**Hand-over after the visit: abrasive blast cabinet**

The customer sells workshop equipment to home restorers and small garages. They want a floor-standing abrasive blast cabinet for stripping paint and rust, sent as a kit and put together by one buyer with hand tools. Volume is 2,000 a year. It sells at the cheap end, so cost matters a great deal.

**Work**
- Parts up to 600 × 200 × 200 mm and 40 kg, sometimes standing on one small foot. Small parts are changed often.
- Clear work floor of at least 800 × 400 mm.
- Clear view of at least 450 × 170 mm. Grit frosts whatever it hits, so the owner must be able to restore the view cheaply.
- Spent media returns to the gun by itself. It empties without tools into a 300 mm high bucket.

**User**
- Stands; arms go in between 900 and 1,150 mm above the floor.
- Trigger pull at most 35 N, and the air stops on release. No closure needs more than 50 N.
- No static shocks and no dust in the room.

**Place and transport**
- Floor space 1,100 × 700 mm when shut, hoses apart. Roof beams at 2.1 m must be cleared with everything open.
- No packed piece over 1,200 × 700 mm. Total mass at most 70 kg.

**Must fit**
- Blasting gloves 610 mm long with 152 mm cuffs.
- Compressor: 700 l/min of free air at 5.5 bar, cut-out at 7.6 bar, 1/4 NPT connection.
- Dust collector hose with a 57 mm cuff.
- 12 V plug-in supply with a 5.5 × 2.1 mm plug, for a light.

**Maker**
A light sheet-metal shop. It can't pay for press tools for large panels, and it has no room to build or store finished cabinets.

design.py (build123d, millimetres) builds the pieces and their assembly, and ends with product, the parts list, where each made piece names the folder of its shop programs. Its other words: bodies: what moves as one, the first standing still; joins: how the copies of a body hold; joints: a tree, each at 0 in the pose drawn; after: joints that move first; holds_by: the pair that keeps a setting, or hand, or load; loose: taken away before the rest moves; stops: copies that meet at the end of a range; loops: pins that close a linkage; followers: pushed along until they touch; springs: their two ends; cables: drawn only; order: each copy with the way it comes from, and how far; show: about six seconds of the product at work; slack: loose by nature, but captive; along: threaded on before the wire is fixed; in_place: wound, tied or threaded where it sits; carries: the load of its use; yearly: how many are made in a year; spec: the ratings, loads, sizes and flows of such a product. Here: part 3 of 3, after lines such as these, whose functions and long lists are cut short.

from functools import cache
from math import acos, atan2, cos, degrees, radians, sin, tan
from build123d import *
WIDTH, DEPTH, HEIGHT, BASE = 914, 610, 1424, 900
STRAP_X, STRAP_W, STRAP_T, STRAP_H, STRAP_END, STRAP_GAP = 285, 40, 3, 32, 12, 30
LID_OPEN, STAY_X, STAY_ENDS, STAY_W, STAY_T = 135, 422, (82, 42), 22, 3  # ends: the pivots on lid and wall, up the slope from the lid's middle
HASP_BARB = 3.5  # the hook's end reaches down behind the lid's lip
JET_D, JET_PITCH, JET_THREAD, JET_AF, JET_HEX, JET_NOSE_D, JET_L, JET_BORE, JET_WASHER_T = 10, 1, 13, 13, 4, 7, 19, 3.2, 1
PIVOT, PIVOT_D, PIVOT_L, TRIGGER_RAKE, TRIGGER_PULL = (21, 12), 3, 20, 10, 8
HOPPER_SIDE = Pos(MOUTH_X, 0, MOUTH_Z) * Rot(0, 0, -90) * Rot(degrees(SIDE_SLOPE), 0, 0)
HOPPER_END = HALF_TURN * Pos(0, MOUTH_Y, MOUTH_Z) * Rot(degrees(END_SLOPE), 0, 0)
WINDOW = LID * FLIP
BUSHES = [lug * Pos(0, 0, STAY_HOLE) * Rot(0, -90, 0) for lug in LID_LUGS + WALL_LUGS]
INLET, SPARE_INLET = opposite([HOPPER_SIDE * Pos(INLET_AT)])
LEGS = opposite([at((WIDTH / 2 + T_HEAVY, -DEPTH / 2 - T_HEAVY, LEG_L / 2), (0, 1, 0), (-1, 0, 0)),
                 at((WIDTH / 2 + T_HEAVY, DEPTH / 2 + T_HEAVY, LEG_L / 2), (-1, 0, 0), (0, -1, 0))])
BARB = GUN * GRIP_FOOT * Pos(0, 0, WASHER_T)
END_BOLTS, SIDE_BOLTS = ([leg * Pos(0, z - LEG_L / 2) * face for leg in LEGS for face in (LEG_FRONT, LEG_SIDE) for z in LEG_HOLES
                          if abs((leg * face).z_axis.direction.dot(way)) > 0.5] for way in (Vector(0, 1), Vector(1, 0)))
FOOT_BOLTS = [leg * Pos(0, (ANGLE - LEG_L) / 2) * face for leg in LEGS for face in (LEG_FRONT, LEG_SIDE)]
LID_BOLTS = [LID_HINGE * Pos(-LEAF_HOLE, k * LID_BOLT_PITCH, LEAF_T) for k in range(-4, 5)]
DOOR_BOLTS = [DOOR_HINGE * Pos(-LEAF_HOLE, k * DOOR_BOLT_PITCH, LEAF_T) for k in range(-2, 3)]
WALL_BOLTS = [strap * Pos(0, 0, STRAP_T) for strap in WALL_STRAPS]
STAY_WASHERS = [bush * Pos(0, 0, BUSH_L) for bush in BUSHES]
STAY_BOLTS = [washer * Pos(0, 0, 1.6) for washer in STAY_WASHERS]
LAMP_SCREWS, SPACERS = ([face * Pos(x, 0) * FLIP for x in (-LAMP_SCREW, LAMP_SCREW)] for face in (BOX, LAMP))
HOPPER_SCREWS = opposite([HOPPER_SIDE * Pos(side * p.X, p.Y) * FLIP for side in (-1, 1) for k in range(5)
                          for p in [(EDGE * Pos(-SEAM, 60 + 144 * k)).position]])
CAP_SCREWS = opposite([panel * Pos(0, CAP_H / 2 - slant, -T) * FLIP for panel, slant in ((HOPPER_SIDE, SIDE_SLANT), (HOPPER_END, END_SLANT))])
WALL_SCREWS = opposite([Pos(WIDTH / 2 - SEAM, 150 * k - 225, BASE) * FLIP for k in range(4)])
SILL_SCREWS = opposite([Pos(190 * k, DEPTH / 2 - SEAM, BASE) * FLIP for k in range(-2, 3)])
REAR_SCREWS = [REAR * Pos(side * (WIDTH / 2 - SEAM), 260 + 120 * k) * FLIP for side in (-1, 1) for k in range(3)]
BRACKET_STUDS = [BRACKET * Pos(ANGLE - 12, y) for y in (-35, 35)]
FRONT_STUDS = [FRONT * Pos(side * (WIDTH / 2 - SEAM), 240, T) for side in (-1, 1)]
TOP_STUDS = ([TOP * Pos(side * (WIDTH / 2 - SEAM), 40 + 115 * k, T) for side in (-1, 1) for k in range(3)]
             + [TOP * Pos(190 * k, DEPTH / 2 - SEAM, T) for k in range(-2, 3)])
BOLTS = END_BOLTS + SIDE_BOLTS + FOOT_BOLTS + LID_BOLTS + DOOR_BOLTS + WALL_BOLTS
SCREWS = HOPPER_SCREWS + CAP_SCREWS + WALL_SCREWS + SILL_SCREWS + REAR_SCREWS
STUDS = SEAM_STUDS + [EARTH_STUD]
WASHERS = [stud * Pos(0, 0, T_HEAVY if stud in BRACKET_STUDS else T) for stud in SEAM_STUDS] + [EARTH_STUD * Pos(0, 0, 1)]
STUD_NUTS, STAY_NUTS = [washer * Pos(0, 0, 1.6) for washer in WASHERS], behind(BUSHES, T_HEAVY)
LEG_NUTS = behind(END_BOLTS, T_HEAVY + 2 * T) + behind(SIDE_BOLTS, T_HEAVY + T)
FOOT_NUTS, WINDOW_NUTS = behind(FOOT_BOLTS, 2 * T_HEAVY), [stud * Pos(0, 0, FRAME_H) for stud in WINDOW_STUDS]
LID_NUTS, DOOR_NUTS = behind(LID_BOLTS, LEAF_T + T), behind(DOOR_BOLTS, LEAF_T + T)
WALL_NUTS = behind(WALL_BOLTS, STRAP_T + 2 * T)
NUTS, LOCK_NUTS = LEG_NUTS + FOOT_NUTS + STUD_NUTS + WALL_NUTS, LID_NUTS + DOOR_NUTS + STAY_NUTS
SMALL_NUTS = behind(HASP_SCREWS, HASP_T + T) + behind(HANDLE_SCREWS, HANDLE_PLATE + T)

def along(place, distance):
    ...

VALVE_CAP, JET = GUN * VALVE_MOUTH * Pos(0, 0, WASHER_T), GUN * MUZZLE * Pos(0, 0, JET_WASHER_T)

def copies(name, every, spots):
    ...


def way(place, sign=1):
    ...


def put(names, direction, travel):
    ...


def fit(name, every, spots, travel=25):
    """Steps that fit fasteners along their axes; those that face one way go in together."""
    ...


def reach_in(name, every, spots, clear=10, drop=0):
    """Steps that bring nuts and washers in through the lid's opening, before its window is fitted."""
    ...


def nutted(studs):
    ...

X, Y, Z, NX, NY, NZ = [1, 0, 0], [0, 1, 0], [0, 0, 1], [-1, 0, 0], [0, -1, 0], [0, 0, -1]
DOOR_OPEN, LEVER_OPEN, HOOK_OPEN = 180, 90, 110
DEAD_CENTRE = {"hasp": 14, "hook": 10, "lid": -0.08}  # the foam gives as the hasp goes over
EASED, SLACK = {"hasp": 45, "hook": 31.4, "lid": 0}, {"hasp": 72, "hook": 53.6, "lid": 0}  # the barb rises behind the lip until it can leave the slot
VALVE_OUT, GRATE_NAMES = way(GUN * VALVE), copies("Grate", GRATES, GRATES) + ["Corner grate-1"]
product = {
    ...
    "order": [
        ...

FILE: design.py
        {"group": "gun", "steps": [{"put": ["Gun body-1"]}, *[put(name, VALVE_OUT, 75) for name in ("@stem", "Valve spring-1", "Sealing ring-1", "Valve cap-1")],
                                   put("Riser plug-1", Y, 15), put("@trigger", NY, 110), put("Trigger pin-1", Z, 25),
                                   *[put(name, way(JET), 70) for name in ("Jet washer-1", "Air jet-1", "Siphon head-1", "Nozzle-1")],
                                   put("Set screw-1, Set screw-2", Y, 15), put("Sealing ring-2", way(BARB), 20), put("Hose barb-1", way(BARB), 20)]},
        {"group": "switch box", "steps": [{"put": ["Switch box-1"]}, put("Switch-1, Socket-1", NX, 25), put("Socket nut-1", X, 35)]},
        {"put": ["Hopper end-1"]}, *fit("Stud", STUDS, BRACKET_STUDS), put("@pickup", way(HOPPER_END), 60),
        *fit("Washer", WASHERS, WASHERS[:2]), *fit("Nut", NUTS, STUD_NUTS[:2]),
        put("Hopper side-1", way(HOPPER_SIDE, -1), 40), put("@hopper rear", Y, 40), put("Hopper side-2", way(SPARE_INLET, -1), 40),
        *fit("Seam screw", SCREWS, HOPPER_SCREWS), put("Drain cap-1", NZ, 40), *fit("Seam screw", SCREWS, CAP_SCREWS),
        {"put": ["Hopper caulk-1"], "in_place": "poured"}, put("Drain plug-1", NZ, 20), *fit("Washer", WASHERS, WASHERS[-1:]), *fit("Nut", NUTS, STUD_NUTS[-1:]),
        put("Air inlet-1", way(INLET, -1), 45), put("Inlet nut-1", way(INLET), 45), put("Hole plug-1", way(SPARE_INLET, -1), 20),
        put("@right wall", X, 40), put("@left wall", NX, 40), *fit("Seam screw", SCREWS, WALL_SCREWS),
        put("@rear wall", Y, 40), *fit("Seam screw", SCREWS, REAR_SCREWS + SILL_SCREWS[:5]),
        *[{"put": [name], "path": [[0, 0, 10], [x, 0, 0], [0, -620, 0]]} for name, x in (("Grate-1", 40), ("Corner grate-1", -40))],
        put("Grate-2, Grate-3", NY, 620), put("@gun", Z, 560),
        {"put": ["Air hose-1", "Siphon hose-1"], "in_place": "threaded"}, {"put": ["Hose clamp-1", "Hose clamp-2"], "along": "Air hose-1"},
        {"put": ["Siphon clamp-1", "Siphon clamp-2"], "along": "Siphon hose-1"},
        put("Grate-4", NY, 620),  # last, since the lower clamps are tightened through its gap
        put("@front wall", NY, 620), *nutted(FRONT_STUDS), *fit("Seam screw", SCREWS, SILL_SCREWS[5:]),
        *[put(f"Leg-{k + 1}", [1 if c > 0 else -1 for c in (place.position.X, place.position.Y)] + [0], 40) for k, place in enumerate(LEGS)],
        *fit("Bolt", BOLTS, END_BOLTS + SIDE_BOLTS), *reach_in("Nut", NUTS, LEG_NUTS),
        put("Long support-1, Long support-2", NZ, 50),

        *[{"put": [f"Short support-{k}"], "path": [[x, 0, 0], [0, 0, 60], [0, -700, 0]]} for k, x in ((1, 50), (2, -50))],
        *fit("Bolt", BOLTS, FOOT_BOLTS),
        *[{"put": [name], "path": [along(spot, 9) - spot.position, [0, 0, 60], spot.position * -0.2]} for name, spot in zip(copies("Nut", NUTS, FOOT_NUTS), FOOT_NUTS)],
        put("Lamp gasket-1", X, 40), put("Lamp-1", X, 40), *fit("Spacer", SPACERS, SPACERS), put("Lamp film-1", X, 40),
        put("@switch box", NX, 30), *fit("Lamp screw", LAMP_SCREWS, LAMP_SCREWS),

        put("@door", X, 40), *fit("Bolt", BOLTS, DOOR_BOLTS), *reach_in("Lock nut", LOCK_NUTS, DOOR_NUTS),
        *[{"put": [name], "path": [[-80, 0, 0], [0, 0, 400]]} for name in ("Door cam-1", "Cam nut-2")],
        put("@roof", Z, 50), *nutted(TOP_STUDS),
        put("Wall strap-1, Wall strap-2", Z, 40), *fit("Bolt", BOLTS, WALL_BOLTS), *reach_in("Nut", NUTS, WALL_NUTS),
        {"put": ["Wall caulk-1"], "in_place": "poured"},
        put("@lid", Z, 60), *fit("Bolt", BOLTS, LID_BOLTS), *reach_in("Lock nut", LOCK_NUTS, LID_NUTS),
        *reach_in("Stay bush", BUSHES, BUSHES[2:]), *reach_in("Large washer", STAY_WASHERS, STAY_WASHERS[2:]), *reach_in("Stay bolt", STAY_BOLTS, STAY_BOLTS[2:], 20),
        *reach_in("Lock nut", LOCK_NUTS, STAY_NUTS[2:], drop=60),
        {"put": ["Hasp base-1", "Hasp lever-1", "Hasp hook-1"], "path": [[0, 0, HASP_BARB + 1], [0, -30, 0]]},
        put("Small screw-1, Small screw-2", NY, 20), *reach_in("Small nut", SMALL_NUTS, SMALL_NUTS[:2]),
        *[put(name, way(WINDOW), 30) for name in ("Window foam-1", "Underlay-1", "Lens-1", "Window frame-1")],
        *fit("Dome nut", WINDOW_NUTS, WINDOW_NUTS)],
    "show": [{"light": True, "seconds": 0.4}, {"move": {"trigger": TRIGGER_PULL}, "seconds": 0.5}, {"move": {"trigger": 0}, "seconds": 0.3},
             *[{"move": pose, "seconds": 0.2} for pose in (DEAD_CENTRE, EASED, SLACK)], {"move": {"hook": HOOK_OPEN, "handle": 90}, "seconds": 0.4},
             {"move": {"lid": LID_OPEN, "door": 150}, "seconds": 1.5}, {"move": {"trigger": TRIGGER_PULL}, "seconds": 0.4}, {"move": {"trigger": 0}, "seconds": 0.3},
             {"move": {"lid": 0, "door": 0}, "seconds": 1.3}, {"move": {**SLACK, "handle": 0}, "seconds": 0.4},
             *[{"move": pose, "seconds": 0.15} for pose in (EASED, DEAD_CENTRE)], {"move": {"hasp": 0, "hook": 0, "lid": 0}, "seconds": 0.1},
             {"move": {"drain": 40}, "seconds": 0.4}, {"move": {"drain": 0}, "seconds": 0.4}],
    "carries": [{"on": ["Grate-3"], "newtons": 450}],

    "spec": {"size": [None, None, HEIGHT + STRAP_H], "grams": 55000, "volts": 12, "watts": 10, "mates": [["Air inlet-1", "1/4 NPT"]],
             "loads": [{"in": "Gun body-1", "bar": 7.6}],
             "work": [{"drive": "trigger", "by": "finger", "out": "valve", "travel": 3, "newtons": 38}],
             "flows": [{"of": "air", "bar": 7.6, "in": along(INLET, 8), "out": along(JET, JET_L - 2), "open": {"trigger": TRIGGER_PULL}, "shut": {"trigger": 0}, "bore": 3}]},
}
